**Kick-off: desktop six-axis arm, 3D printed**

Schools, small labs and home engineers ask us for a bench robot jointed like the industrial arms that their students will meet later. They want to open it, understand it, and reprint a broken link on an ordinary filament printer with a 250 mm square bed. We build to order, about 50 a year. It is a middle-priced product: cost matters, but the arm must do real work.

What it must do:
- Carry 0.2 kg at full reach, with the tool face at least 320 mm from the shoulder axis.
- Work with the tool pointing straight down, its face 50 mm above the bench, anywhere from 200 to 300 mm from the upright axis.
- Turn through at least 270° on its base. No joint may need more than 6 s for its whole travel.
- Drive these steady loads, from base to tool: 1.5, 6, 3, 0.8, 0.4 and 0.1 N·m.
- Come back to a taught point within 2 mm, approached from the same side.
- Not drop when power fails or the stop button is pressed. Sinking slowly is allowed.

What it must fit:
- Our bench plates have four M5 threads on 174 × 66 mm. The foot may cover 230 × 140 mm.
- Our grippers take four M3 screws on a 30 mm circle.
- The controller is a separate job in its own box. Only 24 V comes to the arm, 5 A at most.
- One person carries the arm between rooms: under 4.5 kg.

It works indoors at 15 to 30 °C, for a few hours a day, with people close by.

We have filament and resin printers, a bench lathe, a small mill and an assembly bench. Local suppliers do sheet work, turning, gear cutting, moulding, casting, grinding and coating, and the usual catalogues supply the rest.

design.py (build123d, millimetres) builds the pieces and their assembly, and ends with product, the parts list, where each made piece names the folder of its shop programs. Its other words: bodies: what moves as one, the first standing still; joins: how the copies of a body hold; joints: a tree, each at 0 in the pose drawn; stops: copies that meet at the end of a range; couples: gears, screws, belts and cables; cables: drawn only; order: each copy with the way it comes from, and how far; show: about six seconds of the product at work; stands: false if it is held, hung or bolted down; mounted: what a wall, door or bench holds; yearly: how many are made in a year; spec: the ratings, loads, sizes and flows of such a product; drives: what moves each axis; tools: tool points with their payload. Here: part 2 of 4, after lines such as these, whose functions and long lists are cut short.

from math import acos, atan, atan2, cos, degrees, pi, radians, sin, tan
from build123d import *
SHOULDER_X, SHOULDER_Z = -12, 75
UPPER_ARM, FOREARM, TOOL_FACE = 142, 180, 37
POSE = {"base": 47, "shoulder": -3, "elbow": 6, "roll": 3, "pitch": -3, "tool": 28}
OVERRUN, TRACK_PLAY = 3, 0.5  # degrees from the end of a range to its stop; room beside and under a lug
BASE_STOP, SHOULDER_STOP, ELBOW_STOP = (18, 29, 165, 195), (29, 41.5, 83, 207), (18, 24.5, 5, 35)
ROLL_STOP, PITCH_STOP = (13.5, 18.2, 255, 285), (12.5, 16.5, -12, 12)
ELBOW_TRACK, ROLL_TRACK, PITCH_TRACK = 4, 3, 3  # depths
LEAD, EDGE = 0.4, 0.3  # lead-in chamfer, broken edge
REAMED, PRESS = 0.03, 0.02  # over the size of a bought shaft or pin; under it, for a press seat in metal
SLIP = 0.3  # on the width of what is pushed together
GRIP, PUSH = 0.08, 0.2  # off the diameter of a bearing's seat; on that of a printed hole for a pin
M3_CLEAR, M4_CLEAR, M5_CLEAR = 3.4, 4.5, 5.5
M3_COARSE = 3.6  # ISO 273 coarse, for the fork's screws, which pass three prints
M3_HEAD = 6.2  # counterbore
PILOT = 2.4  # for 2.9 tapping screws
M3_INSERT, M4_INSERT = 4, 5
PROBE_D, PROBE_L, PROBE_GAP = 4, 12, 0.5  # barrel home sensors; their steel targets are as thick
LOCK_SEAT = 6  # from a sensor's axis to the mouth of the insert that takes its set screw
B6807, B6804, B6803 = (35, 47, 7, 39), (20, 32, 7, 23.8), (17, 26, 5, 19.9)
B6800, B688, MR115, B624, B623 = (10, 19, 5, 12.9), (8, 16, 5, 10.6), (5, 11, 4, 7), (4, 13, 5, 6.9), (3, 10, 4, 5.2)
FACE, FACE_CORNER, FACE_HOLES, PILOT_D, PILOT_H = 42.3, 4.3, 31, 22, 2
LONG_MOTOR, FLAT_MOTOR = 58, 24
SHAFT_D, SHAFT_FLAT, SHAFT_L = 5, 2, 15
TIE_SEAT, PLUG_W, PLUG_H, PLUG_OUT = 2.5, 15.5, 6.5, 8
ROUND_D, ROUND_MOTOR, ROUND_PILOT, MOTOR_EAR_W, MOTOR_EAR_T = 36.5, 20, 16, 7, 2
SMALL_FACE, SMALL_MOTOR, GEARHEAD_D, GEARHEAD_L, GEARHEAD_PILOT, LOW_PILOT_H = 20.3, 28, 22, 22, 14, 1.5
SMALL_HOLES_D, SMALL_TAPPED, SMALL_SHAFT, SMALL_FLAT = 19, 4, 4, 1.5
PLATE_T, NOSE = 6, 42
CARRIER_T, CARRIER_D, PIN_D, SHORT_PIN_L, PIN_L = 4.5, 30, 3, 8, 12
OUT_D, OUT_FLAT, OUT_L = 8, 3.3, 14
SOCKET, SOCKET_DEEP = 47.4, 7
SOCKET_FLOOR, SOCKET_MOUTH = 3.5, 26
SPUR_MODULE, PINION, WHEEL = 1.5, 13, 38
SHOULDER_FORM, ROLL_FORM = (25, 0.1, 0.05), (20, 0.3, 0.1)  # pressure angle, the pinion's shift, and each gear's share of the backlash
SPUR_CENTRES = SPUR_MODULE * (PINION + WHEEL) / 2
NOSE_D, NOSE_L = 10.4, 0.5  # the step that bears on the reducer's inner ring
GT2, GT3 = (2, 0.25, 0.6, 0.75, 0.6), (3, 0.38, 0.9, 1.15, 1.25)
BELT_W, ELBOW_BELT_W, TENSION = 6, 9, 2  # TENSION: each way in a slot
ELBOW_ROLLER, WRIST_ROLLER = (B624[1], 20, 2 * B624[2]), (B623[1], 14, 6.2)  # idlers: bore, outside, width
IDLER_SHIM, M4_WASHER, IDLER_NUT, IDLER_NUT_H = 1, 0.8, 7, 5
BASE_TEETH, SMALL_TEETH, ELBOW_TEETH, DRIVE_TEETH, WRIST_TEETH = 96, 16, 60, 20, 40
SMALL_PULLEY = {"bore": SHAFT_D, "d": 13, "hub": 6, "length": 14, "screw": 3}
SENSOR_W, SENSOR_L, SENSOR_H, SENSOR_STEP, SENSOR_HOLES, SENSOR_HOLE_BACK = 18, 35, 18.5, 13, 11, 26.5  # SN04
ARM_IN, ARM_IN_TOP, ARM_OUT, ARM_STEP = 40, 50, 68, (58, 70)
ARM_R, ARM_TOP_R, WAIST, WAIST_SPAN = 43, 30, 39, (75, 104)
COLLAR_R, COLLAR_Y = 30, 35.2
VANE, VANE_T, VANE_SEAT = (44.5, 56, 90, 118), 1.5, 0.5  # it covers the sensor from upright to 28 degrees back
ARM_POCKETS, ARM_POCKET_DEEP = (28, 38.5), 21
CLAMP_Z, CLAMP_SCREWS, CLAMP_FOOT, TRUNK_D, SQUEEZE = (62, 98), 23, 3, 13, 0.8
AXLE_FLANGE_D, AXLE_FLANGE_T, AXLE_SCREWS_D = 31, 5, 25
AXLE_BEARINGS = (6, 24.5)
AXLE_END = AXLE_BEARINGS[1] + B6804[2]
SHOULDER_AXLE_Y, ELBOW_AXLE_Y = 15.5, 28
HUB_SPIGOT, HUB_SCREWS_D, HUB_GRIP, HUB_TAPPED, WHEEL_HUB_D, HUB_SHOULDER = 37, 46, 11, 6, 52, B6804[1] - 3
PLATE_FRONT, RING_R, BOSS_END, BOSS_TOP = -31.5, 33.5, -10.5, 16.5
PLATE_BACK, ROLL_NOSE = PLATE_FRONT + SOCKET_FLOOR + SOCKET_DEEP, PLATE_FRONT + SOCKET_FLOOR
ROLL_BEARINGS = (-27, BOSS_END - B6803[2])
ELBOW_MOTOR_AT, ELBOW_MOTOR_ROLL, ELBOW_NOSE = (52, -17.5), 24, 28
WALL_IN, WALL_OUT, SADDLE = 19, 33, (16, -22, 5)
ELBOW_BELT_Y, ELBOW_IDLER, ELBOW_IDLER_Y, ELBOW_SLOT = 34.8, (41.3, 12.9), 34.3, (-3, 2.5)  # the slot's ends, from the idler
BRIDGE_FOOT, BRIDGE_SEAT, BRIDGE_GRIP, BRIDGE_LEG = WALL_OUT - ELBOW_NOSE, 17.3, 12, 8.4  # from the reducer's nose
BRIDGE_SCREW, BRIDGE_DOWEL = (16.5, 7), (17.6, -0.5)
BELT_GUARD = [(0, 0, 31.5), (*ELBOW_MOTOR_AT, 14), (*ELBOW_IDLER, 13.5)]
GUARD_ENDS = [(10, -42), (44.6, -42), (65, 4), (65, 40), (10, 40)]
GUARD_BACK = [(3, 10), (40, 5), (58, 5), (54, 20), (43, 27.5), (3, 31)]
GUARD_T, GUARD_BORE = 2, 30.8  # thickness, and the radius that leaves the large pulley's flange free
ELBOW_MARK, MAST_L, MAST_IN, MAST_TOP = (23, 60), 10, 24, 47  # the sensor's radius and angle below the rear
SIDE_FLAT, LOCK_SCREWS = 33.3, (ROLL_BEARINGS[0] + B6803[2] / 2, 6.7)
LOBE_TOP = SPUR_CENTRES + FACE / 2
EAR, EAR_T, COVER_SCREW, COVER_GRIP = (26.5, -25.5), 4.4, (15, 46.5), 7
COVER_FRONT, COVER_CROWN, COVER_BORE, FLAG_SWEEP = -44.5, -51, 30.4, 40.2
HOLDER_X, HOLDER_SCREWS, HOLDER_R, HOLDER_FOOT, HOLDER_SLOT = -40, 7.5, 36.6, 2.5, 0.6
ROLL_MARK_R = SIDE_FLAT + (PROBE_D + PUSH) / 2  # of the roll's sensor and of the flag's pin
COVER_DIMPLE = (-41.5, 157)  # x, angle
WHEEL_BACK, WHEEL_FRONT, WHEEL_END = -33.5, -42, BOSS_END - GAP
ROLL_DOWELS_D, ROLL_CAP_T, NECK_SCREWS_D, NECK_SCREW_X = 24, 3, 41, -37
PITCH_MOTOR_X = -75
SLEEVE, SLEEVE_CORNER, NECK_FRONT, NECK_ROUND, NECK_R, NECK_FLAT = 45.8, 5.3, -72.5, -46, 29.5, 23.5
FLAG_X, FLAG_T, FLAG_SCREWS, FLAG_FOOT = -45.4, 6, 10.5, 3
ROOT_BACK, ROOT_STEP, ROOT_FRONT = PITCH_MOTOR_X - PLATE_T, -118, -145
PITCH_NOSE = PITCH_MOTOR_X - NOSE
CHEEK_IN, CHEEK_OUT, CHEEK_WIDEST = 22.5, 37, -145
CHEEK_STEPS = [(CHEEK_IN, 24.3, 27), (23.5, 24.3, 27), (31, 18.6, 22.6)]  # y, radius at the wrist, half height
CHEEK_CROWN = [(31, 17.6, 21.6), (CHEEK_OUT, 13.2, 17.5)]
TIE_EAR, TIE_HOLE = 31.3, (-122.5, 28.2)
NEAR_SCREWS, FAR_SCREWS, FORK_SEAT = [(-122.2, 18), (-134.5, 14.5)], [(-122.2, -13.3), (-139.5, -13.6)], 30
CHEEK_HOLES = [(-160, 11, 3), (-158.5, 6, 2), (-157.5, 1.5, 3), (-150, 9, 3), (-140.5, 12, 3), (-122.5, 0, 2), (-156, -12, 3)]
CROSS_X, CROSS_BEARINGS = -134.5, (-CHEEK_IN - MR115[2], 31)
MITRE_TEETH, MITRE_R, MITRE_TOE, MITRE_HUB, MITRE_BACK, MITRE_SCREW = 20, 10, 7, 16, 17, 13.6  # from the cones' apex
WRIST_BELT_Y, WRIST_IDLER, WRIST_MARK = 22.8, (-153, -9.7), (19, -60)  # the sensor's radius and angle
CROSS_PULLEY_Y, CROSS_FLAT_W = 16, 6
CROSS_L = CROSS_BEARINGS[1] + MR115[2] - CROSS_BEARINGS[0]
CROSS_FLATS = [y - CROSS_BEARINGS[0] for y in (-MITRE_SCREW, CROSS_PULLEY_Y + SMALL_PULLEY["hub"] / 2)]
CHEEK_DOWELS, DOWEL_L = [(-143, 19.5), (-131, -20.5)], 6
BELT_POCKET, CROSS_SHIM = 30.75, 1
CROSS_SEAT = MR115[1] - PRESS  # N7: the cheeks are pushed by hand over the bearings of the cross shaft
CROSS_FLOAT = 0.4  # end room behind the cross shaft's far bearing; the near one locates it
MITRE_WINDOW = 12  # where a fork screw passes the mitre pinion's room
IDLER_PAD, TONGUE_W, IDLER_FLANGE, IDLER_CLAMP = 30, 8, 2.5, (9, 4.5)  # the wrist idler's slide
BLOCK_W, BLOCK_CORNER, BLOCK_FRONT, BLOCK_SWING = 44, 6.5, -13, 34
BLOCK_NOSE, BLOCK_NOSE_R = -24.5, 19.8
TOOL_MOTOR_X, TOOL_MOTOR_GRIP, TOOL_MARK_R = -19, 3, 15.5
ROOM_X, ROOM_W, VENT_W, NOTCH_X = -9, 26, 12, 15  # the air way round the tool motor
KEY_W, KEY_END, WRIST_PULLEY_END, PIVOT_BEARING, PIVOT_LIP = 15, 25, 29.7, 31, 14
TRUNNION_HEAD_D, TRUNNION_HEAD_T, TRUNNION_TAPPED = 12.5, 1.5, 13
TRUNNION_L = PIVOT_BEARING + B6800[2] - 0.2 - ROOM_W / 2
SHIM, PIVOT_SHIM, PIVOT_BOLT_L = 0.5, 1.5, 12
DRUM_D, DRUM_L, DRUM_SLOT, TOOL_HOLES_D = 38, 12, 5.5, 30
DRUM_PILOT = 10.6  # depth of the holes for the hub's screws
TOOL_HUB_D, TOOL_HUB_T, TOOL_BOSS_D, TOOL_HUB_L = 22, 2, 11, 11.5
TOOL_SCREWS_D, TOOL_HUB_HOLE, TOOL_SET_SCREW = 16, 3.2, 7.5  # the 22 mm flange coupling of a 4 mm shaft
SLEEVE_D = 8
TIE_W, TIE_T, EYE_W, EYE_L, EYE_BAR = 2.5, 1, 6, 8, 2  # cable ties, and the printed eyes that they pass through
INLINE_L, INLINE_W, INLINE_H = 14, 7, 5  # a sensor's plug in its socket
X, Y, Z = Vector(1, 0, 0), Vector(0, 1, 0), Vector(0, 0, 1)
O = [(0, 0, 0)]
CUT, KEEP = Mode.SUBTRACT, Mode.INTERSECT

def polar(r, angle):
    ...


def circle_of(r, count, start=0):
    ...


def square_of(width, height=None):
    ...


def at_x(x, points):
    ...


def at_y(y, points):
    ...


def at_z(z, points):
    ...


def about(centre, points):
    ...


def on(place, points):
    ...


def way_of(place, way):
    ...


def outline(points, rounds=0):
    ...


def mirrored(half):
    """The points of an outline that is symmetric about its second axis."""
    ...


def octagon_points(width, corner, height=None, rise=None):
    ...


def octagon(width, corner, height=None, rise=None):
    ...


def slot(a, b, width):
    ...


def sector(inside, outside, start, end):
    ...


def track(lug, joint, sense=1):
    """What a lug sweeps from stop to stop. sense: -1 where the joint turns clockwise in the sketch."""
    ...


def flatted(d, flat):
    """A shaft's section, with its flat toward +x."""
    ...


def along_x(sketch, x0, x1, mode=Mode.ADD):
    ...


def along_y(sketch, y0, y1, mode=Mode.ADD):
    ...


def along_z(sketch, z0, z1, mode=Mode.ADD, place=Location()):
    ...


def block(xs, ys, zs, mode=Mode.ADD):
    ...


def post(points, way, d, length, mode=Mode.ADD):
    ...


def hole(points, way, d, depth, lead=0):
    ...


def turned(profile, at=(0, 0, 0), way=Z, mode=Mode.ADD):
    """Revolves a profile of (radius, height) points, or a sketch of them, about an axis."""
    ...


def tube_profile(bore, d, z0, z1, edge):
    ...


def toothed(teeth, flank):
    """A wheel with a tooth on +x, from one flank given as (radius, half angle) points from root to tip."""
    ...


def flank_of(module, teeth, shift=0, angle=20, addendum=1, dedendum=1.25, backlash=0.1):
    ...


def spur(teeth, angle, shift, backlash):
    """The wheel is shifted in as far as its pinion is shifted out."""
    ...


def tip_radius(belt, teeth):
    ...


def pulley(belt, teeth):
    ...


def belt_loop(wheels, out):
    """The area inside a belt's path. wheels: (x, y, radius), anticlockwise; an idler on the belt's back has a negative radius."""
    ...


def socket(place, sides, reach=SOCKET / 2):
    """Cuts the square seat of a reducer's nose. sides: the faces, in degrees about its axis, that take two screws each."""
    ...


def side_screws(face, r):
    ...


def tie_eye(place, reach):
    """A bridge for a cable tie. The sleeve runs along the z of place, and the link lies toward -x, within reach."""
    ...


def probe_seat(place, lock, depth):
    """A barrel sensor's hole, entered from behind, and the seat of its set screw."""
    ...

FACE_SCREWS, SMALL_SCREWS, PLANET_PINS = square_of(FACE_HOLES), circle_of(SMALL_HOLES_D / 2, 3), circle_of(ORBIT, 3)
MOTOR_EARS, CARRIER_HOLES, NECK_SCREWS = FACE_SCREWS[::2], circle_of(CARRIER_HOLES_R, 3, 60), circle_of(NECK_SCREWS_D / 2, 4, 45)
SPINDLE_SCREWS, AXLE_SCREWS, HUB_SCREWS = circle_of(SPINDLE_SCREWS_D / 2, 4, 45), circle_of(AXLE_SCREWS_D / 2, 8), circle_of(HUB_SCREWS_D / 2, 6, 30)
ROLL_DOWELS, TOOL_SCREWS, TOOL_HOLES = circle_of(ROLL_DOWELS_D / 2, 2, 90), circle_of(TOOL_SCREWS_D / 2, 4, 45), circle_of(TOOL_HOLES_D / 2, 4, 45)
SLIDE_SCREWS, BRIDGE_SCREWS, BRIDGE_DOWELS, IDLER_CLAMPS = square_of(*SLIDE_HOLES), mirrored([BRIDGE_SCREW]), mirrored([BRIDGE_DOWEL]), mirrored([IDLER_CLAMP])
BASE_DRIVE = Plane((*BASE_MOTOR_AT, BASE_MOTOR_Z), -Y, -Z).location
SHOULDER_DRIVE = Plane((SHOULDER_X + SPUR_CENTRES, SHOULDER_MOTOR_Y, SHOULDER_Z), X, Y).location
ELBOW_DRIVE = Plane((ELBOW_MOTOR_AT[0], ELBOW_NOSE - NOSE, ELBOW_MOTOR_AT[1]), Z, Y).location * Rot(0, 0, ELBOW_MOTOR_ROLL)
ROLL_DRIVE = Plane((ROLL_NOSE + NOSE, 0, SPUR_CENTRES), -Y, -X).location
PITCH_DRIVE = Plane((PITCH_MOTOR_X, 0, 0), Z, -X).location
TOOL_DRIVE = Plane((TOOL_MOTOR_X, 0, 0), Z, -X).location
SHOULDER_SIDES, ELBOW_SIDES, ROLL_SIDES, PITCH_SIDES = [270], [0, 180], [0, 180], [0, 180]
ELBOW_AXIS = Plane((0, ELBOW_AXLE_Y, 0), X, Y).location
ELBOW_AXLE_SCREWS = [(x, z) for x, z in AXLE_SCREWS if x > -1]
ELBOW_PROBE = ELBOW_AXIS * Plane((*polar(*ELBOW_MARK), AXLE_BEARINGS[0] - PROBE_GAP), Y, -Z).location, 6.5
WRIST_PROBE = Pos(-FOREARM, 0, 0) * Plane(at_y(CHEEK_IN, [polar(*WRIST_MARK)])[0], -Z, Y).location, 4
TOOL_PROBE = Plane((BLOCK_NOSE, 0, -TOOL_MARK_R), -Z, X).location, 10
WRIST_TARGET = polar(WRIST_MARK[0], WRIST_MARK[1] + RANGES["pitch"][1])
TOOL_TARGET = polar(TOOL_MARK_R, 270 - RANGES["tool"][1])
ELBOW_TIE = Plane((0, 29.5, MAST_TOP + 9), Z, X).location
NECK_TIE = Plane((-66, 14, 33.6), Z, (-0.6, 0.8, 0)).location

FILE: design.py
def make_upper_arm():
    with BuildPart() as part:
        with BuildSketch(mode=Mode.PRIVATE) as side:
            low, high = polar(ARM_R, 21), about((0, UPPER_ARM), [polar(ARM_TOP_R, -24)])[0]
            with BuildLine():
                for s in (-1, 1):
                    FilletPolyline(*[(s * x, z) for x, z in (low, (WAIST / 2, WAIST_SPAN[0]), (WAIST / 2, WAIST_SPAN[1]), high)], radius=40)
                ThreePointArc(low, (0, -ARM_R), (-low[0], low[1]))
                ThreePointArc(high, (0, UPPER_ARM + ARM_TOP_R), (-high[0], high[1]))
            make_face()
        along_y(side.sketch, ARM_IN, ARM_OUT)
        chamfer(part.faces().sort_by(Axis.Y)[-1].edges(), 2.5)
        chamfer(part.faces().sort_by(Axis.Y)[0].edges(), 1.5)
        top = UPPER_ARM + ARM_TOP_R
        along_x(outline([(ARM_IN, ARM_STEP[0]), (ARM_IN_TOP, ARM_STEP[1]), (ARM_IN_TOP, top), (ARM_IN, top)]), -ARM_R, ARM_R, CUT)
        # collar round the wheel's hub, and the rim behind the dome, whose ends are the shoulder's stops
        turned(tube_profile(WHEEL_HUB_D + 2 * SLIP, 2 * COLLAR_R, COLLAR_Y, ARM_IN + LEAD, LEAD), way=Y)
        along_y(sector(*SHOULDER_STOP), COLLAR_Y, ARM_IN + 1)
        # seats of the wheel and of the pulley
        for z, face, axle in ((0, ARM_IN, SHOULDER_AXLE_Y), (UPPER_ARM, ARM_IN_TOP, ELBOW_AXLE_Y)):
            screws = about((0, z), HUB_SCREWS)
            hole([(0, face, z)], Y, HUB_SPIGOT + 0.2, axle + AXLE_END + LEAD - face, LEAD)
            hole([(0, ARM_OUT, z)], -Y, B6804[1] - 5, ARM_OUT - face, 1)
            hole(at_y(face, screws), Y, M3_CLEAR, ARM_OUT)
            hole(at_y(face + HUB_GRIP, screws), Y, M3_HEAD, ARM_OUT)
        # the vane's seat, and six pockets in the outer face
        along_y(sector(*(size + side * SLIP for size, side in zip(VANE, (-1, 1, -1, 1)))), ARM_IN, ARM_IN + VANE_SEAT, CUT)
        for k in range(6):
            along_y(sector(*ARM_POCKETS, 60 * k + 34, 60 * k + 86), ARM_OUT, ARM_OUT - ARM_POCKET_DEEP, CUT)
        hole([(s * CLAMP_SCREWS / 2, ARM_OUT, z) for s in (-1, 1) for z in CLAMP_Z], -Y, PILOT, 8)
    return part.part


def make_vane():
    with BuildPart() as part:
        along_z(sector(*VANE), 0, VANE_T)
    return part.part


def make_cable_clamp():
    r = TRUNK_D / 2 + 0.2
    bow = (0, -r), (0, TRUNK_D - SQUEEZE - r)
    with BuildPart() as part:
        block((-CLAMP_SCREWS / 2 - 3.5, CLAMP_SCREWS / 2 + 3.5), (0, CLAMP_FOOT), (-4, 4))
        along_z(slot(*bow, 2 * r + 3.6), -4, 4)
        along_z(slot(*bow, 2 * r), -4, 4, CUT)
        block((-CLAMP_SCREWS, CLAMP_SCREWS), (-3 * r, 0), (-4, 4), CUT)
        hole([(s * CLAMP_SCREWS / 2, 0, 0) for s in (-1, 1)], Y, M3_CLEAR, CLAMP_FOOT)
    return part.part


# ================================================================ Elbow

def elbow_outline(ears=True):
    """The two lobes that the elbow's plate and the gear cover share."""
    half = SOCKET / 2
    with BuildSketch() as sketch:
        Circle(RING_R)
        add(outline(mirrored([(half, 0), (half, LOBE_TOP)]), 5))
        fillet(sketch.vertices().filter_by(lambda v: abs(abs(v.X) - half) < 0.01 and 0 < v.Y < RING_R), 10)
        if ears:
            add(outline(mirrored([(EAR[0] + 4.5, 0), (EAR[0] + 4.5, EAR[1] - 4.5)]), 4.5))
    return sketch.sketch


def make_elbow():
    mouth = ELBOW_NOSE - SOCKET_DEEP
    corner = on(ELBOW_DRIVE, [(SOCKET / 2, -SOCKET / 2, 0)])[0]
    with BuildPart() as part:
        # bearing boss, cut flat under the roll drive
        turned([(0, PLATE_BACK), (RING_R, PLATE_BACK), (RING_R, BOSS_END - 3), (RING_R - 3, BOSS_END), (0, BOSS_END)], way=X)
        block((PLATE_BACK, 0), (-RING_R, RING_R), (BOSS_TOP, RING_R), CUT)
        along_y(outline([(PLATE_BACK, -RING_R), (PLATE_BACK, EAR[1] + 1), (BOSS_END, EAR[1] + 9), (BOSS_END, -RING_R)]), -RING_R, -B6803[1] / 2 - 2, CUT)
        # saddle of the roll drive, with a way for the roll's cap and for the driver of the axle's screws
        block((PLATE_BACK, SADDLE[0]), (SADDLE[1], WALL_IN), (SADDLE[2], BOSS_TOP))
        hole([(BOSS_END, 0, 0)], X, B6803[1] + 1, SADDLE[0] - BOSS_END)
        for x, z in ELBOW_AXLE_SCREWS:
            if z > SADDLE[2]:
                along_y(slot((x, z), (x, 0), M3_HEAD), WALL_IN, SADDLE[1], CUT)
        along_x(elbow_outline(), PLATE_FRONT, PLATE_BACK)
        block((PLATE_FRONT, PLATE_BACK), (-SIDE_FLAT, 0), (-11, 11))
        # side wall, which carries the axle and the elbow drive
        along_y(outline([(PLATE_FRONT + 4, BOSS_TOP), (35, BOSS_TOP), (corner.X, corner.Z), ELBOW_MOTOR_AT, (30, -30), (PLATE_FRONT + 4, -30)]), mouth, WALL_OUT)
        half, end = SOCKET / 2, FACE / 2 - 1.3
        jaws = outline([(-half, 6 - half), (6 - half, -half), (half, -half), (half, end - 3), (half - 3, end), (3 - half, end), (-half, end - 3)])
        along_z(jaws, NOSE - SOCKET_DEEP, NOSE + WALL_OUT - ELBOW_NOSE, place=ELBOW_DRIVE)
        along_y(outline([(PLATE_BACK, BOSS_TOP), (27, BOSS_TOP), (22, -18), (15, -26), (4, -30), (PLATE_BACK, -30)]), WALL_IN, mouth)
        block((PLATE_BACK, BOSS_END), (0, WALL_IN), (-30, -20))
        block((PLATE_FRONT, 0), (WALL_OUT, RING_R + 1), (-RING_R, RING_R), CUT)
        # boss of the idler's slot, the lug of the elbow's stop, and a mast for the sleeve's tie and the sensors' sockets
        travel = about(ELBOW_IDLER, [polar(way, 45 - ELBOW_MOTOR_ROLL) for way in ELBOW_SLOT])
        along_y(slot(*travel, IDLER_NUT + 4.2), mouth, ELBOW_IDLER_Y - M4_WASHER)
        along_z(sector(*ELBOW_STOP), AXLE_FLANGE_T, AXLE_BEARINGS[0] + ELBOW_TRACK - TRACK_PLAY, place=ELBOW_AXIS)
        block((-MAST_L / 2, MAST_L / 2), (MAST_IN, WALL_OUT), (BOSS_TOP, MAST_TOP))
        # web that closes the belt's guard from behind
        along_y(outline(GUARD_BACK), WALL_OUT - GUARD_T, WALL_OUT)
        tie_eye(ELBOW_TIE, 9)
        for place, sides in ((ELBOW_DRIVE, ELBOW_SIDES), (ROLL_DRIVE, ROLL_SIDES)):
            socket(place, sides, SOCKET / 2 + 8)
            hole(on(place, [(0, 0, NOSE)]), way_of(place, Z), SOCKET_MOUTH, WALL_OUT - ELBOW_NOSE)
        # the lower jaw is printed on support and comes out proud, so the seats of its screws are let in
        lower = ELBOW_DRIVE * Rot(0, 0, 180)
        hole(side_screws(lower, half - 0.05), way_of(lower, X), M3_HEAD, 1)
        # the open corners of both sockets end blunt
        block((ROLL_NOSE, PLATE_BACK), (-19, 19), (LOBE_TOP - 3, LOBE_TOP), CUT)
        along_z(outline(about((0, end), square_of(2 * half - 7, 4))), NOSE - SOCKET_DEEP, NOSE, CUT, ELBOW_DRIVE)
        # the idler's slot, with a channel that keeps its nut from turning, and the seats of the bridge
        along_y(slot(*travel, M4_CLEAR), mouth, ELBOW_IDLER_Y, CUT)
        near, far, flat = ELBOW_SLOT[0] - 6, ELBOW_SLOT[1] + 2.7, (IDLER_NUT + SLIP) / 2
        channel = outline(mirrored([(flat, near), (flat, far), (flat + 1.4, far), (flat + 1.4, far + 4)]))
        along_y(Pos(*ELBOW_IDLER) * Rot(0, 0, -45 - ELBOW_MOTOR_ROLL) * channel, mouth, mouth + IDLER_NUT_H, CUT)
        hole(on(ELBOW_DRIVE, at_z(NOSE + BRIDGE_FOOT, BRIDGE_SCREWS)), -Y, M3_INSERT, BRIDGE_FOOT)
        hole(on(ELBOW_DRIVE, at_z(NOSE + BRIDGE_FOOT, BRIDGE_DOWELS)), -Y, PIN_D + PUSH, DOWEL_L / 2 + 0.5, EDGE)
        hole([(0, WALL_OUT, 0)], -Y, AXLE_FLANGE_D + 0.2, WALL_OUT - ELBOW_AXLE_Y, LEAD)
        hole([(0, WALL_IN, 0)], Y, M5_CLEAR, WALL_OUT)
        hole(at_y(WALL_IN, ELBOW_AXLE_SCREWS), Y, M3_CLEAR, WALL_OUT)
        probe_seat(*ELBOW_PROBE, WALL_OUT + PROBE_GAP - WALL_IN)
        # track of the roll's stop, open toward the axis, seats of the roll bearings, and the screws that lock the front one
        floor = PLATE_FRONT + ROLL_TRACK
        along_x(track(ROLL_STOP, "roll"), PLATE_FRONT, floor, CUT)
        hole([(PLATE_FRONT, 0, 0)], X, 2 * ROLL_STOP[0], ROLL_TRACK)
        hole([(PLATE_FRONT, 0, 0)], X, B6803[1] - 3, BOSS_END - PLATE_FRONT)
        hole([(floor, 0, 0)], X, B6803[1] - GRIP, ROLL_BEARINGS[0] + B6803[2] - floor, LEAD)
        hole([(BOSS_END, 0, 0)], -X, B6803[1] - GRIP, B6803[2], LEAD)
        hole([(LOCK_SCREWS[0], -SIDE_FLAT, s * LOCK_SCREWS[1]) for s in (-1, 1)], Y, PILOT, 24)
        hole(at_x(PLATE_FRONT, mirrored([EAR])), X, PILOT, PLATE_BACK - PLATE_FRONT)
        hole(at_x(PLATE_FRONT, mirrored([COVER_SCREW])), X, M3_INSERT, SOCKET_FLOOR)
    return part.part


def make_bridge():
    """It carries the outer bearing of the elbow's drive pulley, and guards the belt."""
    top = BRIDGE_SEAT + MR115[2]
    # the guard is drawn in the elbow's x and z, with its heights toward -y
    frame, foot, roof = Pos(0, 0, -NOSE) * ELBOW_DRIVE.inverse() * Plane.XZ.location, -WALL_OUT - 1, -ELBOW_NOSE - top
    slack = about(ELBOW_IDLER, [polar(ELBOW_SLOT[1], 45 - ELBOW_MOTOR_ROLL)])[0]
    with BuildPart() as part:
        along_z(belt_loop(BELT_GUARD, GUARD_T), foot, roof, place=frame)
        along_z(belt_loop(BELT_GUARD, 0), foot, roof + GUARD_T, CUT, frame)
        along_z(outline(GUARD_ENDS), foot, roof, KEEP, frame)
        # room for the large pulley, and the opening by which the idler is fitted and set
        hole(on(frame, [(0, 0, roof)]), -Z, 2 * GUARD_BORE, top)
        along_z(slot(ELBOW_IDLER, slack, ELBOW_ROLLER[1] + 1), foot, roof, CUT, frame)
        for ends in zip(BRIDGE_SCREWS, BRIDGE_DOWELS):
            along_z(slot(*ends, BRIDGE_LEG), BRIDGE_FOOT, top)
        along_z(outline(mirrored([(BRIDGE_DOWEL[0], BRIDGE_DOWEL[1] - 3.5), (BRIDGE_SCREW[0], BRIDGE_SCREW[1] + 3.5)])), BRIDGE_SEAT, top)
        post([(0, 0, BRIDGE_SEAT)], Z, MR115[1] + 7, MR115[2])
        hole([(0, 0, top)], -Z, MR115[1] - REAMED, MR115[2], EDGE)
        hole(at_z(BRIDGE_FOOT, BRIDGE_SCREWS), Z, M3_CLEAR, top)
        hole(at_z(BRIDGE_FOOT + BRIDGE_GRIP, BRIDGE_SCREWS), Z, M3_HEAD, top)
        hole(at_z(BRIDGE_FOOT, BRIDGE_DOWELS), Z, PIN_D + PUSH, DOWEL_L / 2, EDGE)
    return part.part


def make_roller(bore, d, width):
    with BuildPart() as part:
        turned(tube_profile(bore - REAMED, d, 0, width, EDGE))
    return part.part


def make_elbow_roller():
    return make_roller(*ELBOW_ROLLER)


def make_wrist_roller():
    return make_roller(*WRIST_ROLLER)


def make_gear_cover():
    half, pinion_front = SOCKET / 2, ROLL_NOSE - OUT_L
    with BuildPart() as part:
        with BuildSketch(mode=Mode.PRIVATE) as ring:
            Polygon((0, COVER_FRONT), (RING_R, COVER_FRONT), (RING_R, PLATE_FRONT), (0, PLATE_FRONT), align=None)
            fillet(ring.vertices().filter_by(lambda v: v.X > 0 and v.Y < PLATE_FRONT), 2.2)
        turned(ring.sketch, way=X)
        # the upper lobe swells forward over the pinion
        lobe = [(PLATE_FRONT, 0), (COVER_FRONT + 5, 0), (COVER_FRONT, 2), (COVER_FRONT - 4, 6.5), (COVER_CROWN, 12)]
        sections = [Plane.YZ.offset(x) * outline(mirrored([(half - inset, 12), (half - inset, LOBE_TOP - inset * 0.8)]), 5) for x, inset in lobe]
        loft(sections[:2])
        loft(sections[1:])
        along_x(elbow_outline(False), PLATE_FRONT, COVER_FRONT + 2.2)
        turned([(0, COVER_FRONT), (FLAG_SWEEP, COVER_FRONT), (FLAG_SWEEP + 6, COVER_CROWN - 1), (0, COVER_CROWN - 1)], way=X, mode=CUT)
        along_x(elbow_outline(), PLATE_FRONT, PLATE_FRONT - EAR_T)
        block((PLATE_FRONT, COVER_FRONT + 1), (-SIDE_FLAT, 0), (-11, 11))
        block((PLATE_FRONT, COVER_FRONT), (-SIDE_FLAT, -RING_R - 1), (-11, 11), CUT)
        hole([(COVER_FRONT, 0, 0)], X, 2 * COVER_BORE, -COVER_FRONT, LEAD)
        hole([(PLATE_FRONT, 0, SPUR_CENTRES)], -X, SOCKET_MOUTH - 1, PLATE_FRONT - pinion_front + 0.5)
        for points, grip in ((mirrored([EAR]), EAR_T), (mirrored([COVER_SCREW]), COVER_GRIP)):
            hole(at_x(PLATE_FRONT, points), -X, M3_CLEAR, grip)
            hole(at_x(PLATE_FRONT - grip, points), -X, M3_HEAD, 20)
        for seat in at_x(COVER_FRONT, mirrored([COVER_SCREW])):
            turned([(0, 0), (M3_HEAD / 2, 0), (M3_HEAD, 7), (0, 7)], seat, -X, CUT)
        hole([(HOLDER_X, -SIDE_FLAT, s * HOLDER_SCREWS) for s in (-1, 1)], Y, M3_INSERT, 6)
        hole(at_x(COVER_DIMPLE[0], [polar(RING_R - 1.8, COVER_DIMPLE[1])]), at_x(0, [polar(1, COVER_DIMPLE[1])])[0], 2.5, 3)
    return part.part


def make_sensor_holder():
    """The sensor is glued in and changed with it; the slots under the screws' heads set its gap."""
    top, front = HOLDER_R - SIDE_FLAT, COVER_FRONT - HOLDER_X
    with BuildPart() as part:
        along_y(slot((0, -HOLDER_SCREWS), (0, HOLDER_SCREWS), 7.5), 0, -HOLDER_FOOT)
        along_x(slot((0, 0), (-top, 0), 8.4), front, front + PROBE_L)
        block((-10, 10), (0, 10), (-10, 10), CUT)
        along_x(slot((0, 0), (SIDE_FLAT - ROLL_MARK_R, 0), PROBE_D + PUSH), front, front + PROBE_L, CUT)
        for z in (-HOLDER_SCREWS, HOLDER_SCREWS):
            along_y(slot((-HOLDER_SLOT, z), (HOLDER_SLOT, z), M3_CLEAR), 0, -HOLDER_FOOT, CUT)
    return part.part


def make_roll_pinion():
    with BuildPart() as part:
        post(O, Z, NOSE_D, NOSE_L)
        along_z(spur(PINION, *ROLL_FORM), NOSE_L, OUT_L - NOSE_L)
        along_z(flatted(OUT_D + SLIP, OUT_FLAT + SLIP / 2), 0, OUT_L, CUT)
    return part.part


# ================================================================ Forearm

def make_roll_wheel():
    r, step, end = B6803[0] / 2, (B6803[3] - 0.3) / 2, WHEEL_END
    with BuildPart() as part:
        along_x(Rot(0, 0, 90) * spur(WHEEL, *ROLL_FORM), WHEEL_FRONT, WHEEL_BACK)
        turned([(0, WHEEL_BACK), (step, WHEEL_BACK), (step, ROLL_BEARINGS[0]), (r, ROLL_BEARINGS[0]), (r, end - LEAD), (r - LEAD, end), (0, end)], way=X)
        hole([(end, 0, 0)], -X, M5_CLEAR, end - WHEEL_FRONT)
        along_x(outline(circle_of(4.75, 6, 30)), WHEEL_FRONT, WHEEL_FRONT + 5, CUT)
        along_x(sector(*ROLL_STOP), WHEEL_BACK, PLATE_FRONT + ROLL_TRACK - TRACK_PLAY)
        hole(at_x(WHEEL_FRONT, NECK_SCREWS), X, M3_CLEAR, WHEEL_BACK - WHEEL_FRONT)
        hole(at_x(NECK_SCREW_X, NECK_SCREWS), X, 7.4, WHEEL_BACK - NECK_SCREW_X)
        hole(at_x(WHEEL_FRONT, ROLL_DOWELS), X, PIN_D + PUSH, PIN_L / 2, EDGE)
    return part.part


def make_neck():
    floor, corners = PITCH_MOTOR_X + ROUND_MOTOR + 0.5, octagon_points(SLEEVE, SLEEVE_CORNER)
    angles = [degrees(atan2(b, a)) for a, b in corners]
    with BuildPart() as part:
        with BuildSketch(mode=Mode.PRIVATE) as round_end:
            with BuildLine():
                for a, b in zip(angles, angles[1:] + angles[:1]):
                    CenterArc((0, 0), NECK_R, a, (b - a) % 360)
            make_face()
        loft([Plane.YZ.offset(NECK_FRONT) * outline(corners), Plane.YZ.offset(NECK_ROUND) * round_end.sketch])
        post([(NECK_ROUND, 0, 0)], X, 2 * NECK_R, WHEEL_FRONT - NECK_ROUND)
        along_x(octagon(SLEEVE - 1.2, SLEEVE_CORNER), PITCH_MOTOR_X, NECK_FRONT)
        for s in (-1, 1):
            block((NECK_FRONT, FLAG_X + 0.2), (s * NECK_FLAT, s * 2 * NECK_R), (-NECK_R, NECK_R), CUT)
        tie_eye(NECK_TIE, 12)
        # the notch for the pitch motor's plug
        block((PITCH_MOTOR_X, floor), (-PLUG_W / 2 - 1.5, PLUG_W / 2 + 1.5), (0, 2 * NECK_R), CUT)
        # the motor's pocket, and inserts for the screws of the reducer and of the wheel: the neck carries the forearm, not the motor
        hole([(PITCH_MOTOR_X, 0, 0)], X, ROUND_D + 2 * SLIP, floor - PITCH_MOTOR_X, LEAD)
        along_z(slot(*MOTOR_EARS, MOTOR_EAR_W + SLIP), 0, -MOTOR_EAR_T, CUT, PITCH_DRIVE)
        hole(on(PITCH_DRIVE, at_z(0, FACE_SCREWS)), X, M3_INSERT, 10.5)
        hole(at_x(WHEEL_FRONT, NECK_SCREWS), -X, M3_INSERT, 7.5)
        hole([(floor, 0, 0)], X, 8.5, WHEEL_FRONT - floor)
        hole(at_x(WHEEL_FRONT, ROLL_DOWELS), -X, PIN_D + PUSH, PIN_L / 2 + 0.6, EDGE)
        hole([(FLAG_X - FLAG_T / 2, -NECK_FLAT, s * FLAG_SCREWS) for s in (-1, 1)], Y, PILOT, 8)
    return part.part


def make_flag():
    foot = -NECK_FLAT - FLAG_FOOT
    with BuildPart() as part:
        with BuildSketch(mode=Mode.PRIVATE) as shape:
            add(outline([(-NECK_FLAT, -14), (-NECK_FLAT, 14), (foot, 14), (foot, 7.4), (-ROLL_MARK_R - 2, 3.9), (-ROLL_MARK_R - 2, -3.9), (foot, -7.4), (foot, -14)]))
            with Locations((-ROLL_MARK_R, 0)):
                Circle(4.4)
        along_x(shape.sketch, FLAG_X, FLAG_X - FLAG_T)
        hole([(FLAG_X - FLAG_T, -ROLL_MARK_R, 0)], X, PROBE_D + PUSH, FLAG_T, LEAD)
        hole([(FLAG_X - FLAG_T / 2, -NECK_FLAT, s * FLAG_SCREWS) for s in (-1, 1)], -Y, M3_CLEAR - 0.2, FLAG_FOOT)
    return part.part


def make_fork_root():
    height, face = CHEEK_STEPS[0][2], 20
    with BuildPart() as part:
        loft([Plane.YZ.offset(ROOT_BACK) * octagon(SLEEVE, SLEEVE_CORNER), Plane.YZ.offset(ROOT_STEP) * octagon(2 * CHEEK_OUT, CHEEK_OUT - CHEEK_IN, 2 * height, height - face)])
        block((ROOT_STEP, ROOT_FRONT - 10), (-CHEEK_IN, CHEEK_IN), (-height + 0.5, height - 0.5))
        along_y(outline([(ROOT_STEP, 18), (ROOT_STEP, TIE_EAR), (-112, TIE_EAR), (-103, 26), (-101, 18)]), CHEEK_IN, 27)
        block((ROOT_FRONT - 3, -FOREARM), (-CHEEK_IN, CHEEK_IN), (-height, height), CUT)
        hole([(-FOREARM, -CHEEK_IN, 0)], Y, 2 * (ROOT_FRONT + FOREARM), 2 * CHEEK_IN)
        # the reducer's sleeve, and the rooms of the mitre gears and the pulley
        along_x(octagon(FACE + SLIP + 0.2, FACE_CORNER), ROOT_BACK, PITCH_NOSE + SOCKET_DEEP, CUT)
        socket(PITCH_DRIVE, PITCH_SIDES, height)
        hole([(PITCH_NOSE, 0, 0)], -X, 2 * MITRE_R + 3, PITCH_NOSE - CROSS_X)
        hole([(CROSS_X, -CHEEK_IN, 0)], Y, 2 * MITRE_R + 3.2, CHEEK_IN + 2)
        block((CROSS_X, ROOT_FRONT - 3), (-CHEEK_IN, 2), (-7, 7), CUT)
        hole([(CROSS_X, CHEEK_IN, 0)], -Y, SMALL_PULLEY["d"] + 2, CHEEK_IN)
        hole(at_y(-CHEEK_IN, NEAR_SCREWS + FAR_SCREWS), Y, M3_COARSE, 2 * CHEEK_IN)
        x, z = FAR_SCREWS[0]
        block((x - M3_COARSE / 2, x + M3_COARSE / 2), (-MITRE_WINDOW / 2, MITRE_WINDOW / 2), (z, 0), CUT)
        hole(at_y(-CHEEK_IN, CHEEK_DOWELS), Y, PIN_D + PUSH, 2 * CHEEK_IN, EDGE)
        # small holes in the taper
        hole([(-104.8, -FACE / 2, 1.5)], -Y, 2.5, CHEEK_OUT)
        hole([(-93.7, -19, 19)], Z - Y, 2, 10)
    return part.part


def cheek_outline(r, height):
    slope = degrees(atan((height - r) / (CHEEK_WIDEST + FOREARM)))
    nose = about((-FOREARM, 0), [polar(r, 90 + slope), (-r, 0), polar(r, -90 - slope)])
    with BuildSketch() as sketch:
        with BuildLine():
            ThreePointArc(*nose)
            Polyline(nose[2], (CHEEK_WIDEST, -height), (ROOT_STEP, -height), (ROOT_STEP, height), (CHEEK_WIDEST, height), nose[0])
        make_face()
    return sketch.sketch


def cheek_features(side, heads, inserts):
    """The stepped body of a cheek, with the pivot's bearing seat and the fork's screws."""
    out = Y * side
    for steps in (CHEEK_STEPS, CHEEK_CROWN):
        loft([Plane.XZ.offset(-side * y) * cheek_outline(r, height) for y, r, height in steps], ruled=True)
    along_y(outline([(ROOT_STEP, 10), (ROOT_STEP, 22.5), (ROOT_STEP - 7, 22.5), (ROOT_STEP - 11, 16)], 2), side * CHEEK_IN, side * CHEEK_OUT)
    hole([(-FOREARM, side * CHEEK_IN, 0)], out, B6800[1] + 2, PIVOT_BEARING - CHEEK_IN)
    hole([(-FOREARM, side * PIVOT_BEARING, 0)], out, B6800[1] - GRIP, B6800[2], EDGE)
    hole([(-FOREARM, side * CHEEK_IN, 0)], out, PIVOT_LIP, CHEEK_OUT)
    hole(at_y(side * CHEEK_IN, heads), out, M3_COARSE, CHEEK_OUT)
    hole(at_y(side * FORK_SEAT, heads), out, M3_HEAD, CHEEK_OUT)
    hole(at_y(side * CHEEK_IN, inserts), out, M3_CLEAR, CHEEK_OUT)
    hole(at_y(side * CHEEK_IN, inserts), out, M3_INSERT, 6)
    hole(at_y(side * CHEEK_IN, CHEEK_DOWELS), out, PIN_D + PUSH, DOWEL_L / 2, EDGE)


def make_near_cheek():
    with BuildPart() as part:
        cheek_features(-1, NEAR_SCREWS, FAR_SCREWS)
        along_y(Pos(-FOREARM, 0) * track(PITCH_STOP, "pitch", -1), -CHEEK_IN, -CHEEK_IN - PITCH_TRACK, CUT)
        hole([(-FOREARM, -CHEEK_IN, 0)], -Y, 2 * PITCH_STOP[0], PITCH_TRACK)
        hole([(CROSS_X, -CHEEK_IN, 0)], -Y, CROSS_SEAT, MR115[2], EDGE)
        hole([(CROSS_X, -CHEEK_IN, 0)], -Y, MR115[1] - 2.5, MR115[2] + 0.6)
        for x, z, d in CHEEK_HOLES:
            hole([(x, -CHEEK_OUT, z)], Y, d, CHEEK_OUT)
    return part.part

def make_far_cheek():
    wheels = [(-FOREARM, 0, tip_radius(GT2, WRIST_TEETH)), (CROSS_X, 0, SMALL_PULLEY["d"] / 2)]
    with BuildPart() as part:
        cheek_features(1, FAR_SCREWS, NEAR_SCREWS)
        # ear that holds the sensor's lead
        along_y(outline([(-141, 22), (-131, TIE_EAR), (ROOT_STEP, TIE_EAR), (ROOT_STEP, 22)]), CHEEK_IN, 27)
        hole(at_y(CHEEK_IN, [TIE_HOLE]), Y, 3, CHEEK_OUT)
        # pocket of the belt, and the notch by which the idler's slide enters from below
        along_y(belt_loop(wheels, 1.6), CHEEK_IN, BELT_POCKET, CUT)
        way_in = about(WRIST_IDLER, [(0, -TIE_EAR), (0, TENSION)])
        along_y(slot(*way_in, WRIST_ROLLER[1] + 1.2), CHEEK_IN, BELT_POCKET, CUT)
        along_y(slot(*way_in, TONGUE_W + SLIP), CHEEK_IN, CHEEK_OUT, CUT)
        hole(at_y(CHEEK_OUT, about(WRIST_IDLER, IDLER_CLAMPS)), -Y, M3_INSERT, CHEEK_OUT - BELT_POCKET)
        hole([(CROSS_X, BELT_POCKET, 0)], Y, CROSS_SEAT, CROSS_BEARINGS[1] + MR115[2] + CROSS_FLOAT - BELT_POCKET, EDGE)
        hole([(CROSS_X, CHEEK_OUT, 0)], -Y, MR115[1] - 2.5, CHEEK_OUT)
        # home sensor, with a boss for its set screw
        place, lock = WRIST_PROBE
        post(on(place, [(0, 0, lock)]), -Z, 2 * lock - 0.5, LOCK_SEAT)
        probe_seat(place, lock, CHEEK_OUT - CHEEK_IN)
    return part.part


def make_idler_slide():
    """Its tongue runs in the far cheek's notch, and its flange is clamped on the cheek's outside."""
    x, z = IDLER_CLAMP
    top = CHEEK_OUT + IDLER_FLANGE
    with BuildPart() as part:
        along_y(slot((0, -1.5), (0, 0), TONGUE_W), IDLER_PAD, CHEEK_OUT)
        along_y(outline(mirrored([(x + 4.5, -6), (x + 4.5, z + TENSION + 4)]), 2), CHEEK_OUT, top)
        hole([(0, IDLER_PAD, 0)], Y, M3_INSERT, 6)
        for clamp in IDLER_CLAMPS:
            along_y(slot(*about(clamp, [(0, -TENSION), (0, TENSION)]), M3_CLEAR), CHEEK_OUT, top, CUT)
    return part.part


def make_cross_shaft():
    r = SHAFT_D / 2
    with BuildPart() as part:
        turned([(0, 0), (r - EDGE, 0), (r, EDGE), (r, CROSS_L - EDGE), (r - EDGE, CROSS_L), (0, CROSS_L)])
        for z in CROSS_FLATS:
            block((SHAFT_FLAT, SHAFT_D), (-r, r), (z - CROSS_FLAT_W / 2, z + CROSS_FLAT_W / 2), CUT)
    return part.part


# ================================================================ Wrist and tool

def make_wrist_block():
    half = BLOCK_W / 2
    with BuildPart() as part:
        with BuildSketch(mode=Mode.PRIVATE) as nose:
            with BuildLine():
                Polyline((29, BLOCK_FRONT), (29, BLOCK_SWING), (0, BLOCK_SWING), (0, BLOCK_NOSE), (BLOCK_NOSE_R, BLOCK_NOSE))
                Spline((BLOCK_NOSE_R, BLOCK_NOSE), (20.6, -19), (23, -15), (29, BLOCK_FRONT))
            make_face()
        turned(nose.sketch, way=X)
        along_x(octagon(BLOCK_W, BLOCK_CORNER), BLOCK_NOSE, BLOCK_SWING, KEEP)
        post([(0, -half, 0)], Y, 2 * BLOCK_SWING, BLOCK_W, KEEP)
        along_y(octagon(KEY_W, 1.5), -KEY_END, KEY_END)
        along_y(sector(*PITCH_STOP), -half, -CHEEK_IN - PITCH_TRACK + TRACK_PLAY)
        # seat of the tool's gearhead; the motor stands free behind it, with a vent below and its rear open above and below
        hole([(ROOM_X, 0, 0)], -X, GEARHEAD_D + LEAD, ROOM_X - TOOL_MOTOR_X, LEAD)
        along_x(octagon(ROOM_W, 1.5), ROOM_X, BLOCK_SWING, CUT)
        block((ROOM_X, BLOCK_SWING), (-VENT_W / 2, VENT_W / 2), (-half, 0), CUT)
        block((NOTCH_X, BLOCK_SWING), (-ROOM_W / 2, ROOM_W / 2), (-half, half), CUT)
        hole([(TOOL_MOTOR_X, 0, 0)], -X, GEARHEAD_PILOT + PUSH, TOOL_MOTOR_X - BLOCK_NOSE, LEAD)
        hole(on(TOOL_DRIVE, at_z(0, SMALL_SCREWS)), -X, 2.3, TOOL_MOTOR_GRIP)
        for screw in SMALL_SCREWS:
            along_z(slot((0, 0), screw, 4.2), TOOL_MOTOR_GRIP, TOOL_MOTOR_X - BLOCK_NOSE, CUT, TOOL_DRIVE)
        # both trunnions are pressed from inside into one reamed bore
        for s in (-1, 1):
            hole([(0, s * ROOM_W / 2, 0)], Y * s, TRUNNION_HEAD_D + SLIP, TRUNNION_HEAD_T)
            hole([(0, s * (ROOM_W / 2 + TRUNNION_HEAD_T), 0)], Y * s, B6800[0] - REAMED, KEY_END, EDGE)
        hole(at_y(half, [WRIST_TARGET]), -Y, PROBE_D + PUSH, DOWEL_L, EDGE)
        probe_seat(*TOOL_PROBE, ROOM_X - BLOCK_NOSE)
    return part.part


def trunnion_profile():
    """From the tapped end back to the head's face."""
    r, R = B6800[0] / 2, TRUNNION_HEAD_D / 2
    return [(r - LEAD, TRUNNION_L), (r, TRUNNION_L - LEAD), (r, TRUNNION_HEAD_T), (R, TRUNNION_HEAD_T), (R, 0)]


def make_trunnion():
    with BuildPart() as part:
        turned([(0, TRUNNION_L), *trunnion_profile(), (0, 0)])
        hole(O, Z, 5, TRUNNION_L)
        hole([(0, 0, TRUNNION_L)], -Z, 6, TRUNNION_TAPPED)
    return part.part


def make_wrist_pulley():
    start = BLOCK_W / 2
    with BuildPart() as part:
        along_y(pulley(GT2, WRIST_TEETH), start, WRIST_PULLEY_END)
        along_y(octagon(KEY_W + SLIP, 1.5), start, KEY_END + 0.2, CUT)
        hole([(0, start, 0)], Y, TRUNNION_HEAD_D + SLIP, WRIST_PULLEY_END)
    return part.part


def make_drum():
    r, slot_z = DRUM_D / 2, -TOOL_SET_SCREW
    with BuildPart() as part:
        turned([(0, 0), (r - 1, 0), (r, -1), (r, LEAD - DRUM_L), (r - LEAD, -DRUM_L), (0, -DRUM_L)])
        hole(O, -Z, TOOL_HUB_D + SLIP, TOOL_HUB_T, LEAD)
        hole(O, -Z, TOOL_BOSS_D + 0.2, DRUM_L)
        along_x(slot((0, slot_z), (0, -2 * DRUM_L), DRUM_SLOT), 0, r, CUT)
        hole(at_z(0, TOOL_SCREWS), -Z, PILOT, DRUM_PILOT)
        hole(at_z(0, TOOL_HOLES), -Z, M3_INSERT, 6)
        hole([(*TOOL_TARGET, -DRUM_L)], Z, PROBE_D + PUSH, DOWEL_L, EDGE)
    return part.part


def tool_hub_profile():
    """From the boss's end back to the face."""
    r, R = TOOL_BOSS_D / 2, TOOL_HUB_D / 2
    return [(r - EDGE, -TOOL_HUB_L), (r, EDGE - TOOL_HUB_L), (r, -TOOL_HUB_T), (R, -TOOL_HUB_T), (R, 0)]


def make_tool_hub():
    with BuildPart() as part:
        turned([(0, -TOOL_HUB_L), *tool_hub_profile(), (0, 0)])
        hole([(0, 0, -TOOL_HUB_L)], Z, SMALL_SHAFT + REAMED, TOOL_HUB_L, EDGE)
        hole(at_z(0, TOOL_SCREWS), -Z, TOOL_HUB_HOLE, TOOL_HUB_T)
        hole([(0, 0, -TOOL_SET_SCREW)], X, 3, TOOL_BOSS_D)
    return part.part


# ================================================================ Bought parts

def plug_seat(r, length):
    block((r - 2, r), (0.02 - PLUG_W / 2, PLUG_W / 2 - 0.02), (TIE_SEAT - length, TIE_SEAT + PLUG_H - length), CUT)


def make_motor(length):
    front, rear, r = 8, min(10, length / 3), FACE / 2
    with BuildPart() as part:
        along_z(octagon(FACE, FACE_CORNER), 0, -front)
        along_z(octagon(FACE - 0.3, 6), -front, rear - length)
        along_z(octagon(FACE, FACE_CORNER), rear - length, -length)
        post(O, Z, PILOT_D, PILOT_H)
        along_z(outline([(r, -PLUG_W / 2), (r + 4.5, 1 - PLUG_W / 2), (r + 4.5, PLUG_W / 2 - 1), (r, PLUG_W / 2)]), -length, TIE_SEAT - length)
        plug_seat(r, length)
        # a fine line runs along each side of a long stack of laminations
        for side in range(4 * (length == LONG_MOTOR)):
            along_z(outline(about((r - 0.15, 0), square_of(0.4, 0.6))), -front - 2, rear + 2 - length, CUT, Rot(0, 0, 90 * side))
        hole([(0, 0, -length)], Z, SHAFT_D + 0.06, length + PILOT_H)
        hole([(0, 0, -length)], Z, 8.5, 3)
        hole([(0, 0, -6)], -Z, 22.4, length - 12)
        hole(at_z(0, FACE_SCREWS), -Z, 3, length)
        hole(at_z(-12, FACE_SCREWS), -Z, 3.2, length)
        hole(at_z(-length, FACE_SCREWS), Z, 6, TIE_SEAT)
    return part.part


def make_rotor(length, drum=22, d=SHAFT_D, flat=SHAFT_FLAT):
    with BuildPart() as part:
        post([(0, 0, 2 - length)], Z, d, length - 2 + SHAFT_L)
        post([(0, 0, -6.1)], -Z, drum, length - 12.2)
        block((flat, d), (-d, d), (PILOT_H + 0.5, SHAFT_L), CUT)
    return part.part


def make_round_motor():
    with BuildPart() as part:
        post(O, -Z, ROUND_D, ROUND_MOTOR)
        along_z(slot(*MOTOR_EARS, MOTOR_EAR_W), 0, -MOTOR_EAR_T)
        post(O, Z, ROUND_PILOT, LOW_PILOT_H)
        block((0, FACE / 2), (-PLUG_W / 2 - 1, PLUG_W / 2 + 1), (-ROUND_MOTOR, TIE_SEAT + PLUG_H + 1 - ROUND_MOTOR))
        plug_seat(FACE / 2, ROUND_MOTOR)
        hole([(0, 0, LOW_PILOT_H)], -Z, SHAFT_D + 0.06, ROUND_MOTOR + LOW_PILOT_H)
        hole([(0, 0, -6)], -Z, 22.4, ROUND_MOTOR - 12)
        hole(at_z(0, MOTOR_EARS), -Z, 3.2, MOTOR_EAR_T)
    return part.part


def make_small_motor():
    length = GEARHEAD_L + SMALL_MOTOR
    with BuildPart() as part:
        post(O, -Z, GEARHEAD_D, GEARHEAD_L)
        along_z(octagon(SMALL_FACE, 1.5), -GEARHEAD_L, -length)
        post(O, Z, GEARHEAD_PILOT, LOW_PILOT_H)
        plug_seat(SMALL_FACE / 2, length)
        hole([(0, 0, LOW_PILOT_H)], -Z, SMALL_SHAFT + 0.06, GEARHEAD_L)
        hole([(0, 0, -6)], -Z, 16.4, GEARHEAD_L - 12)
        hole(at_z(0, SMALL_SCREWS), -Z, 2, SMALL_TAPPED)
    return part.part


def make_mitre(bore):
    """Module 1, with the cones' apex at the origin and the hub toward +z."""
    slant = MITRE_R * 2 ** 0.5
    flank = flank_of(2 * MITRE_R / MITRE_TEETH, MITRE_TEETH * 2 ** 0.5, backlash=0.15)
    heel = toothed(MITRE_TEETH, [(MITRE_R * tan(pi / 4 + atan(r / slant - 1)), half * 2 ** 0.5) for r, half in flank])
    with BuildPart() as part:
        loft([Pos(0, 0, z) * heel.scale(z / MITRE_R) for z in (MITRE_TOE - 0.6, MITRE_R + 1)], ruled=True)
        turned([(0, MITRE_TOE + 0.6), (MITRE_TOE - 0.6, MITRE_TOE + 0.6), (MITRE_TOE + 1, MITRE_TOE - 1), (MITRE_R + 1, MITRE_R - 1), (MITRE_R - 0.3, MITRE_R + 0.3), (0, MITRE_R + 0.3)], mode=KEEP)
        post([(0, 0, MITRE_BACK)], -Z, MITRE_HUB, MITRE_BACK - MITRE_R - 0.2)
        hole([(0, 0, MITRE_BACK)], -Z, bore + 0.02, MITRE_BACK, EDGE)
        hole([(0, 0, MITRE_SCREW)], X, 4, MITRE_HUB)
    return part.part


def make_sensor_plug():
    with BuildPart() as part:
        block((-INLINE_L / 2, 2), (-INLINE_W / 2, INLINE_W / 2), (0, INLINE_H))
        block((2, INLINE_L / 2), (0.8 - INLINE_W / 2, INLINE_W / 2 - 0.8), (0.8, INLINE_H - 0.8))
        block((2, INLINE_L / 2 - 1), (-0.5, 0.5), (INLINE_H - 0.8, INLINE_H))
    return part.part


def make_motor_plug():
    with BuildPart() as part:
        block((-2, PLUG_OUT - 3), (-PLUG_W / 2, PLUG_W / 2), (0, PLUG_H))
        block((0, PLUG_OUT), (1 - PLUG_W / 2, PLUG_W / 2 - 1), (0.8, PLUG_H - 0.8))
        block((2, PLUG_OUT - 3), (-1.5, 1.5), (PLUG_H - 0.8, PLUG_H), CUT)
    return part.part


def make_pulley(belt, teeth, bore, d, hub, length, screw):
    with BuildPart() as part:
        post(O, Z, d, hub)
        along_z(pulley(belt, teeth), hub, length - 1)
        post([(0, 0, length - 1)], Z, d, 1)
        hole(O, Z, bore + 0.02, length)
        hole([(0, 0, hub / 2)], X, screw, d)
    return part.part


def make_belt(belt, wheels, width=BELT_W):
    with BuildPart() as part:
        along_z(belt_loop(wheels, belt[4]), 0, width)
        along_z(belt_loop(wheels, 0.02), 0, width, CUT)
    return part.part


def make_inner_ring(bore, d, width, shoulder):
    with BuildPart() as part:
        turned(tube_profile(bore, shoulder, 0, width, 0.15))
    return part.part


def make_outer_ring(bore, d, width, shoulder):
    """With its balls and its two seals, which lie back from the faces."""
    with BuildPart() as part:
        turned(tube_profile(shoulder + 0.4, d, 0, width, 0.3))
        for z in (0, width - 0.2):
            hole([(0, 0, z)], Z, (shoulder + d) / 2, 0.2)
    return part.part


def make_washer(bore, d, t):
    with BuildPart() as part:
        post(O, Z, d, t)
        hole(O, Z, bore, t)
    return part.part


def make_dowel(d, length):
    with BuildPart() as part:
        post(O, Z, d, length)
        chamfer(part.edges().filter_by(GeomType.CIRCLE), d / 10)
    return part.part


def make_insert(d, length):
    with BuildPart() as part:
        post(O, -Z, d + 1, length)
        hole(O, -Z, d, length)
    return part.part


def hexagon(across):
    return outline(circle_of(across / 3 ** 0.5, 6))


def make_nut(d, across, height, collar=0):
    with BuildPart() as part:
        along_z(hexagon(across), 0, height)
        turned([(0, 0), (across / 2, 0), (across, across * 0.29), (across, height - across * 0.29), (across / 2, height), (0, height)], mode=KEEP)
        if collar:
            turned([(0, height), (across * 0.47, height), (across * 0.4, height + collar), (0, height + collar)])
        hole(O, Z, d, height + collar)
    return part.part


def shank(d, length):
    turned([(0, 0), (d / 2, 0), (d / 2, d * 0.12 - length), (d * 0.38, -length), (0, -length)])


def make_cap_screw(d, length):
    head, key = {2: (3.8, 1.5), 3: (5.5, 2.5), 4: (7, 3), 5: (8.5, 4)}[d]
    with BuildPart() as part:
        shank(d, length)
        turned([(0, 0), (head / 2, 0), (head / 2, d * 0.9), (head / 2 - d * 0.08, d), (0, d)])
        along_z(hexagon(key), d * 0.45, d, CUT)
    return part.part


def make_button_screw(d, length):
    r, height, key = {3: (2.85, 1.65, 2), 4: (3.8, 2.2, 2.5)}[d]
    with BuildPart() as part:
        shank(d, length)
        turned([(r * a, height * b) for a, b in ((0, 0), (1, 0), (1, 0.15), (0.91, 0.4), (0.7, 0.75), (0.42, 1), (0, 1))])
        along_z(hexagon(key), height * 0.4, height, CUT)
    return part.part


def pan_head(d):
    turned([(0, 0), (d / 2, 0), (d / 2, 1.1), (d / 2 - 0.4, 1.8), (1.6, 2.4), (0, 2.4)])
    for across in ((2.8, 0.7), (0.7, 2.8)):
        along_z(outline(square_of(*across)), 1.1, 2.4, CUT)


def make_pan_screw(length):
    with BuildPart() as part:
        shank(3, length)
        pan_head(5.6)
    return part.part


def make_tapping_screw(length):
    with BuildPart() as part:
        turned([(0, 0), (1.45, 0), (1.45, 2.3 - length), (0.3, -length), (0, -length)])
        pan_head(5.5)
    return part.part


def make_set_screw(d, length):
    with BuildPart() as part:
        shank(d, length)
        along_z(hexagon(d / 2), 0, -d / 2, CUT)
    return part.part


def make_flange_bolt():
    with BuildPart() as part:
        along_z(hexagon(10), 0, 6.6)
        turned([(0, 0), (6, 0), (6, 6), (5, 6.6), (0, 6.6)], mode=KEEP)
        turned([(0, 0), (7.1, 0), (7.1, 1.1), (5, 2), (0, 2)])
        turned([(0, 6), (3.2, 6), (3.8, 6.6), (0, 6.6)], mode=CUT)
        shank(6, PIVOT_BOLT_L)
    return part.part


def make_block_sensor():
    """Its sensing face lies at y = 0, its foot at z = 0."""
    with BuildPart() as part:
        along_x(outline([(0, 0), (0, SENSOR_H), (-17, SENSOR_H), (-22.5, SENSOR_STEP), (-SENSOR_L, SENSOR_STEP), (-SENSOR_L, 0)]), -SENSOR_W / 2, SENSOR_W / 2)
        chamfer(part.edges().filter_by(Axis.Z), 0.8)
        post([(0, -SENSOR_L, 7)], -Y, 7.5, 1.5)
        block((-2.5, 2.5), (-22.5, -15), (SENSOR_STEP + 1.5, SENSOR_H - 0.8))
        hole([(s * SENSOR_HOLES / 2, -SENSOR_HOLE_BACK, 0) for s in (-1, 1)], Z, 3.2, SENSOR_H)
    return part.part


def make_cable_tie():
    r = SLEEVE_D / 2
    path = [(0, 0, r), *((-r - EYE_BAR, side * EYE_W / 2, 0) for side in (1, -1))]
    with BuildPart() as part:
        along_z(belt_loop(path, TIE_T), -TIE_W / 2, TIE_W / 2)
        block((-2.2, 2.2), (r, r + 3.5), (-2.2, 2.2))
        along_z(belt_loop(path, 0.02), -EYE_L / 2, EYE_L / 2, CUT)
    return part.part


def make_harness_plug():
    with BuildPart() as part:
        along_z(outline(mirrored([(9, 0), (9, 8), (35, 26), (35, 42)]), 2), 0, 16)
        along_y(outline(mirrored([(26, 4), (28, 12)]), 1.5), 42, 48)
    return part.part


# ================================================================ Where each copy stands, and the body that carries it

BASE = Location()
TURRET = Rot(0, 0, POSE["base"])
ARM = TURRET * Pos(SHOULDER_X, 0, SHOULDER_Z) * Rot(0, POSE["shoulder"], 0)
ELBOW = ARM * Pos(0, 0, UPPER_ARM) * Rot(0, POSE["elbow"], 0)
FORE = ELBOW * Rot(POSE["roll"], 0, 0)
WRIST = FORE * Pos(-FOREARM, 0, 0) * Rot(0, POSE["pitch"], 0)
TOOL_MOTOR = WRIST * TOOL_DRIVE
TOOL_ROTOR = TOOL_MOTOR * Rot(0, 0, POSE["tool"] - 90)
TOOL = TOOL_ROTOR * Pos(0, 0, TOOL_FACE + TOOL_MOTOR_X)
BASE_MOTOR = TURRET * BASE_DRIVE
CROSS = FORE * Plane((CROSS_X, 0, 0), X, Y).location
SPUR_RATIO = WHEEL / PINION

# Each reducer: its joint, the link that carries it, its place, its motor, and the angle of its output shaft
REDUCERS = [
    ("shoulder", "turret", TURRET * SHOULDER_DRIVE, "Long", -POSE["shoulder"] * SPUR_RATIO),
    ("elbow", "elbow", ELBOW * ELBOW_DRIVE, "Long", 0),
    ("roll", "elbow", ELBOW * ROLL_DRIVE, "Flat", 90 + POSE["roll"] * SPUR_RATIO),
    ("pitch", "forearm", FORE * PITCH_DRIVE, "Round", 0),
]
PLACES, BODIES, JOINS = {}, {}, []
# In the glued gears and the pulley, a flat, the spline or the square key carries the torque. Of the sensors only the roll's is glued, into its holder.
GLUED = {"Home sensor", "Home pin", "Target pin", "Vane", "Dowel", "Roll dowel", "Short planet pin", "Sun", "Second sun", "Roll pinion", "Wrist pulley", "Sensor plug"}
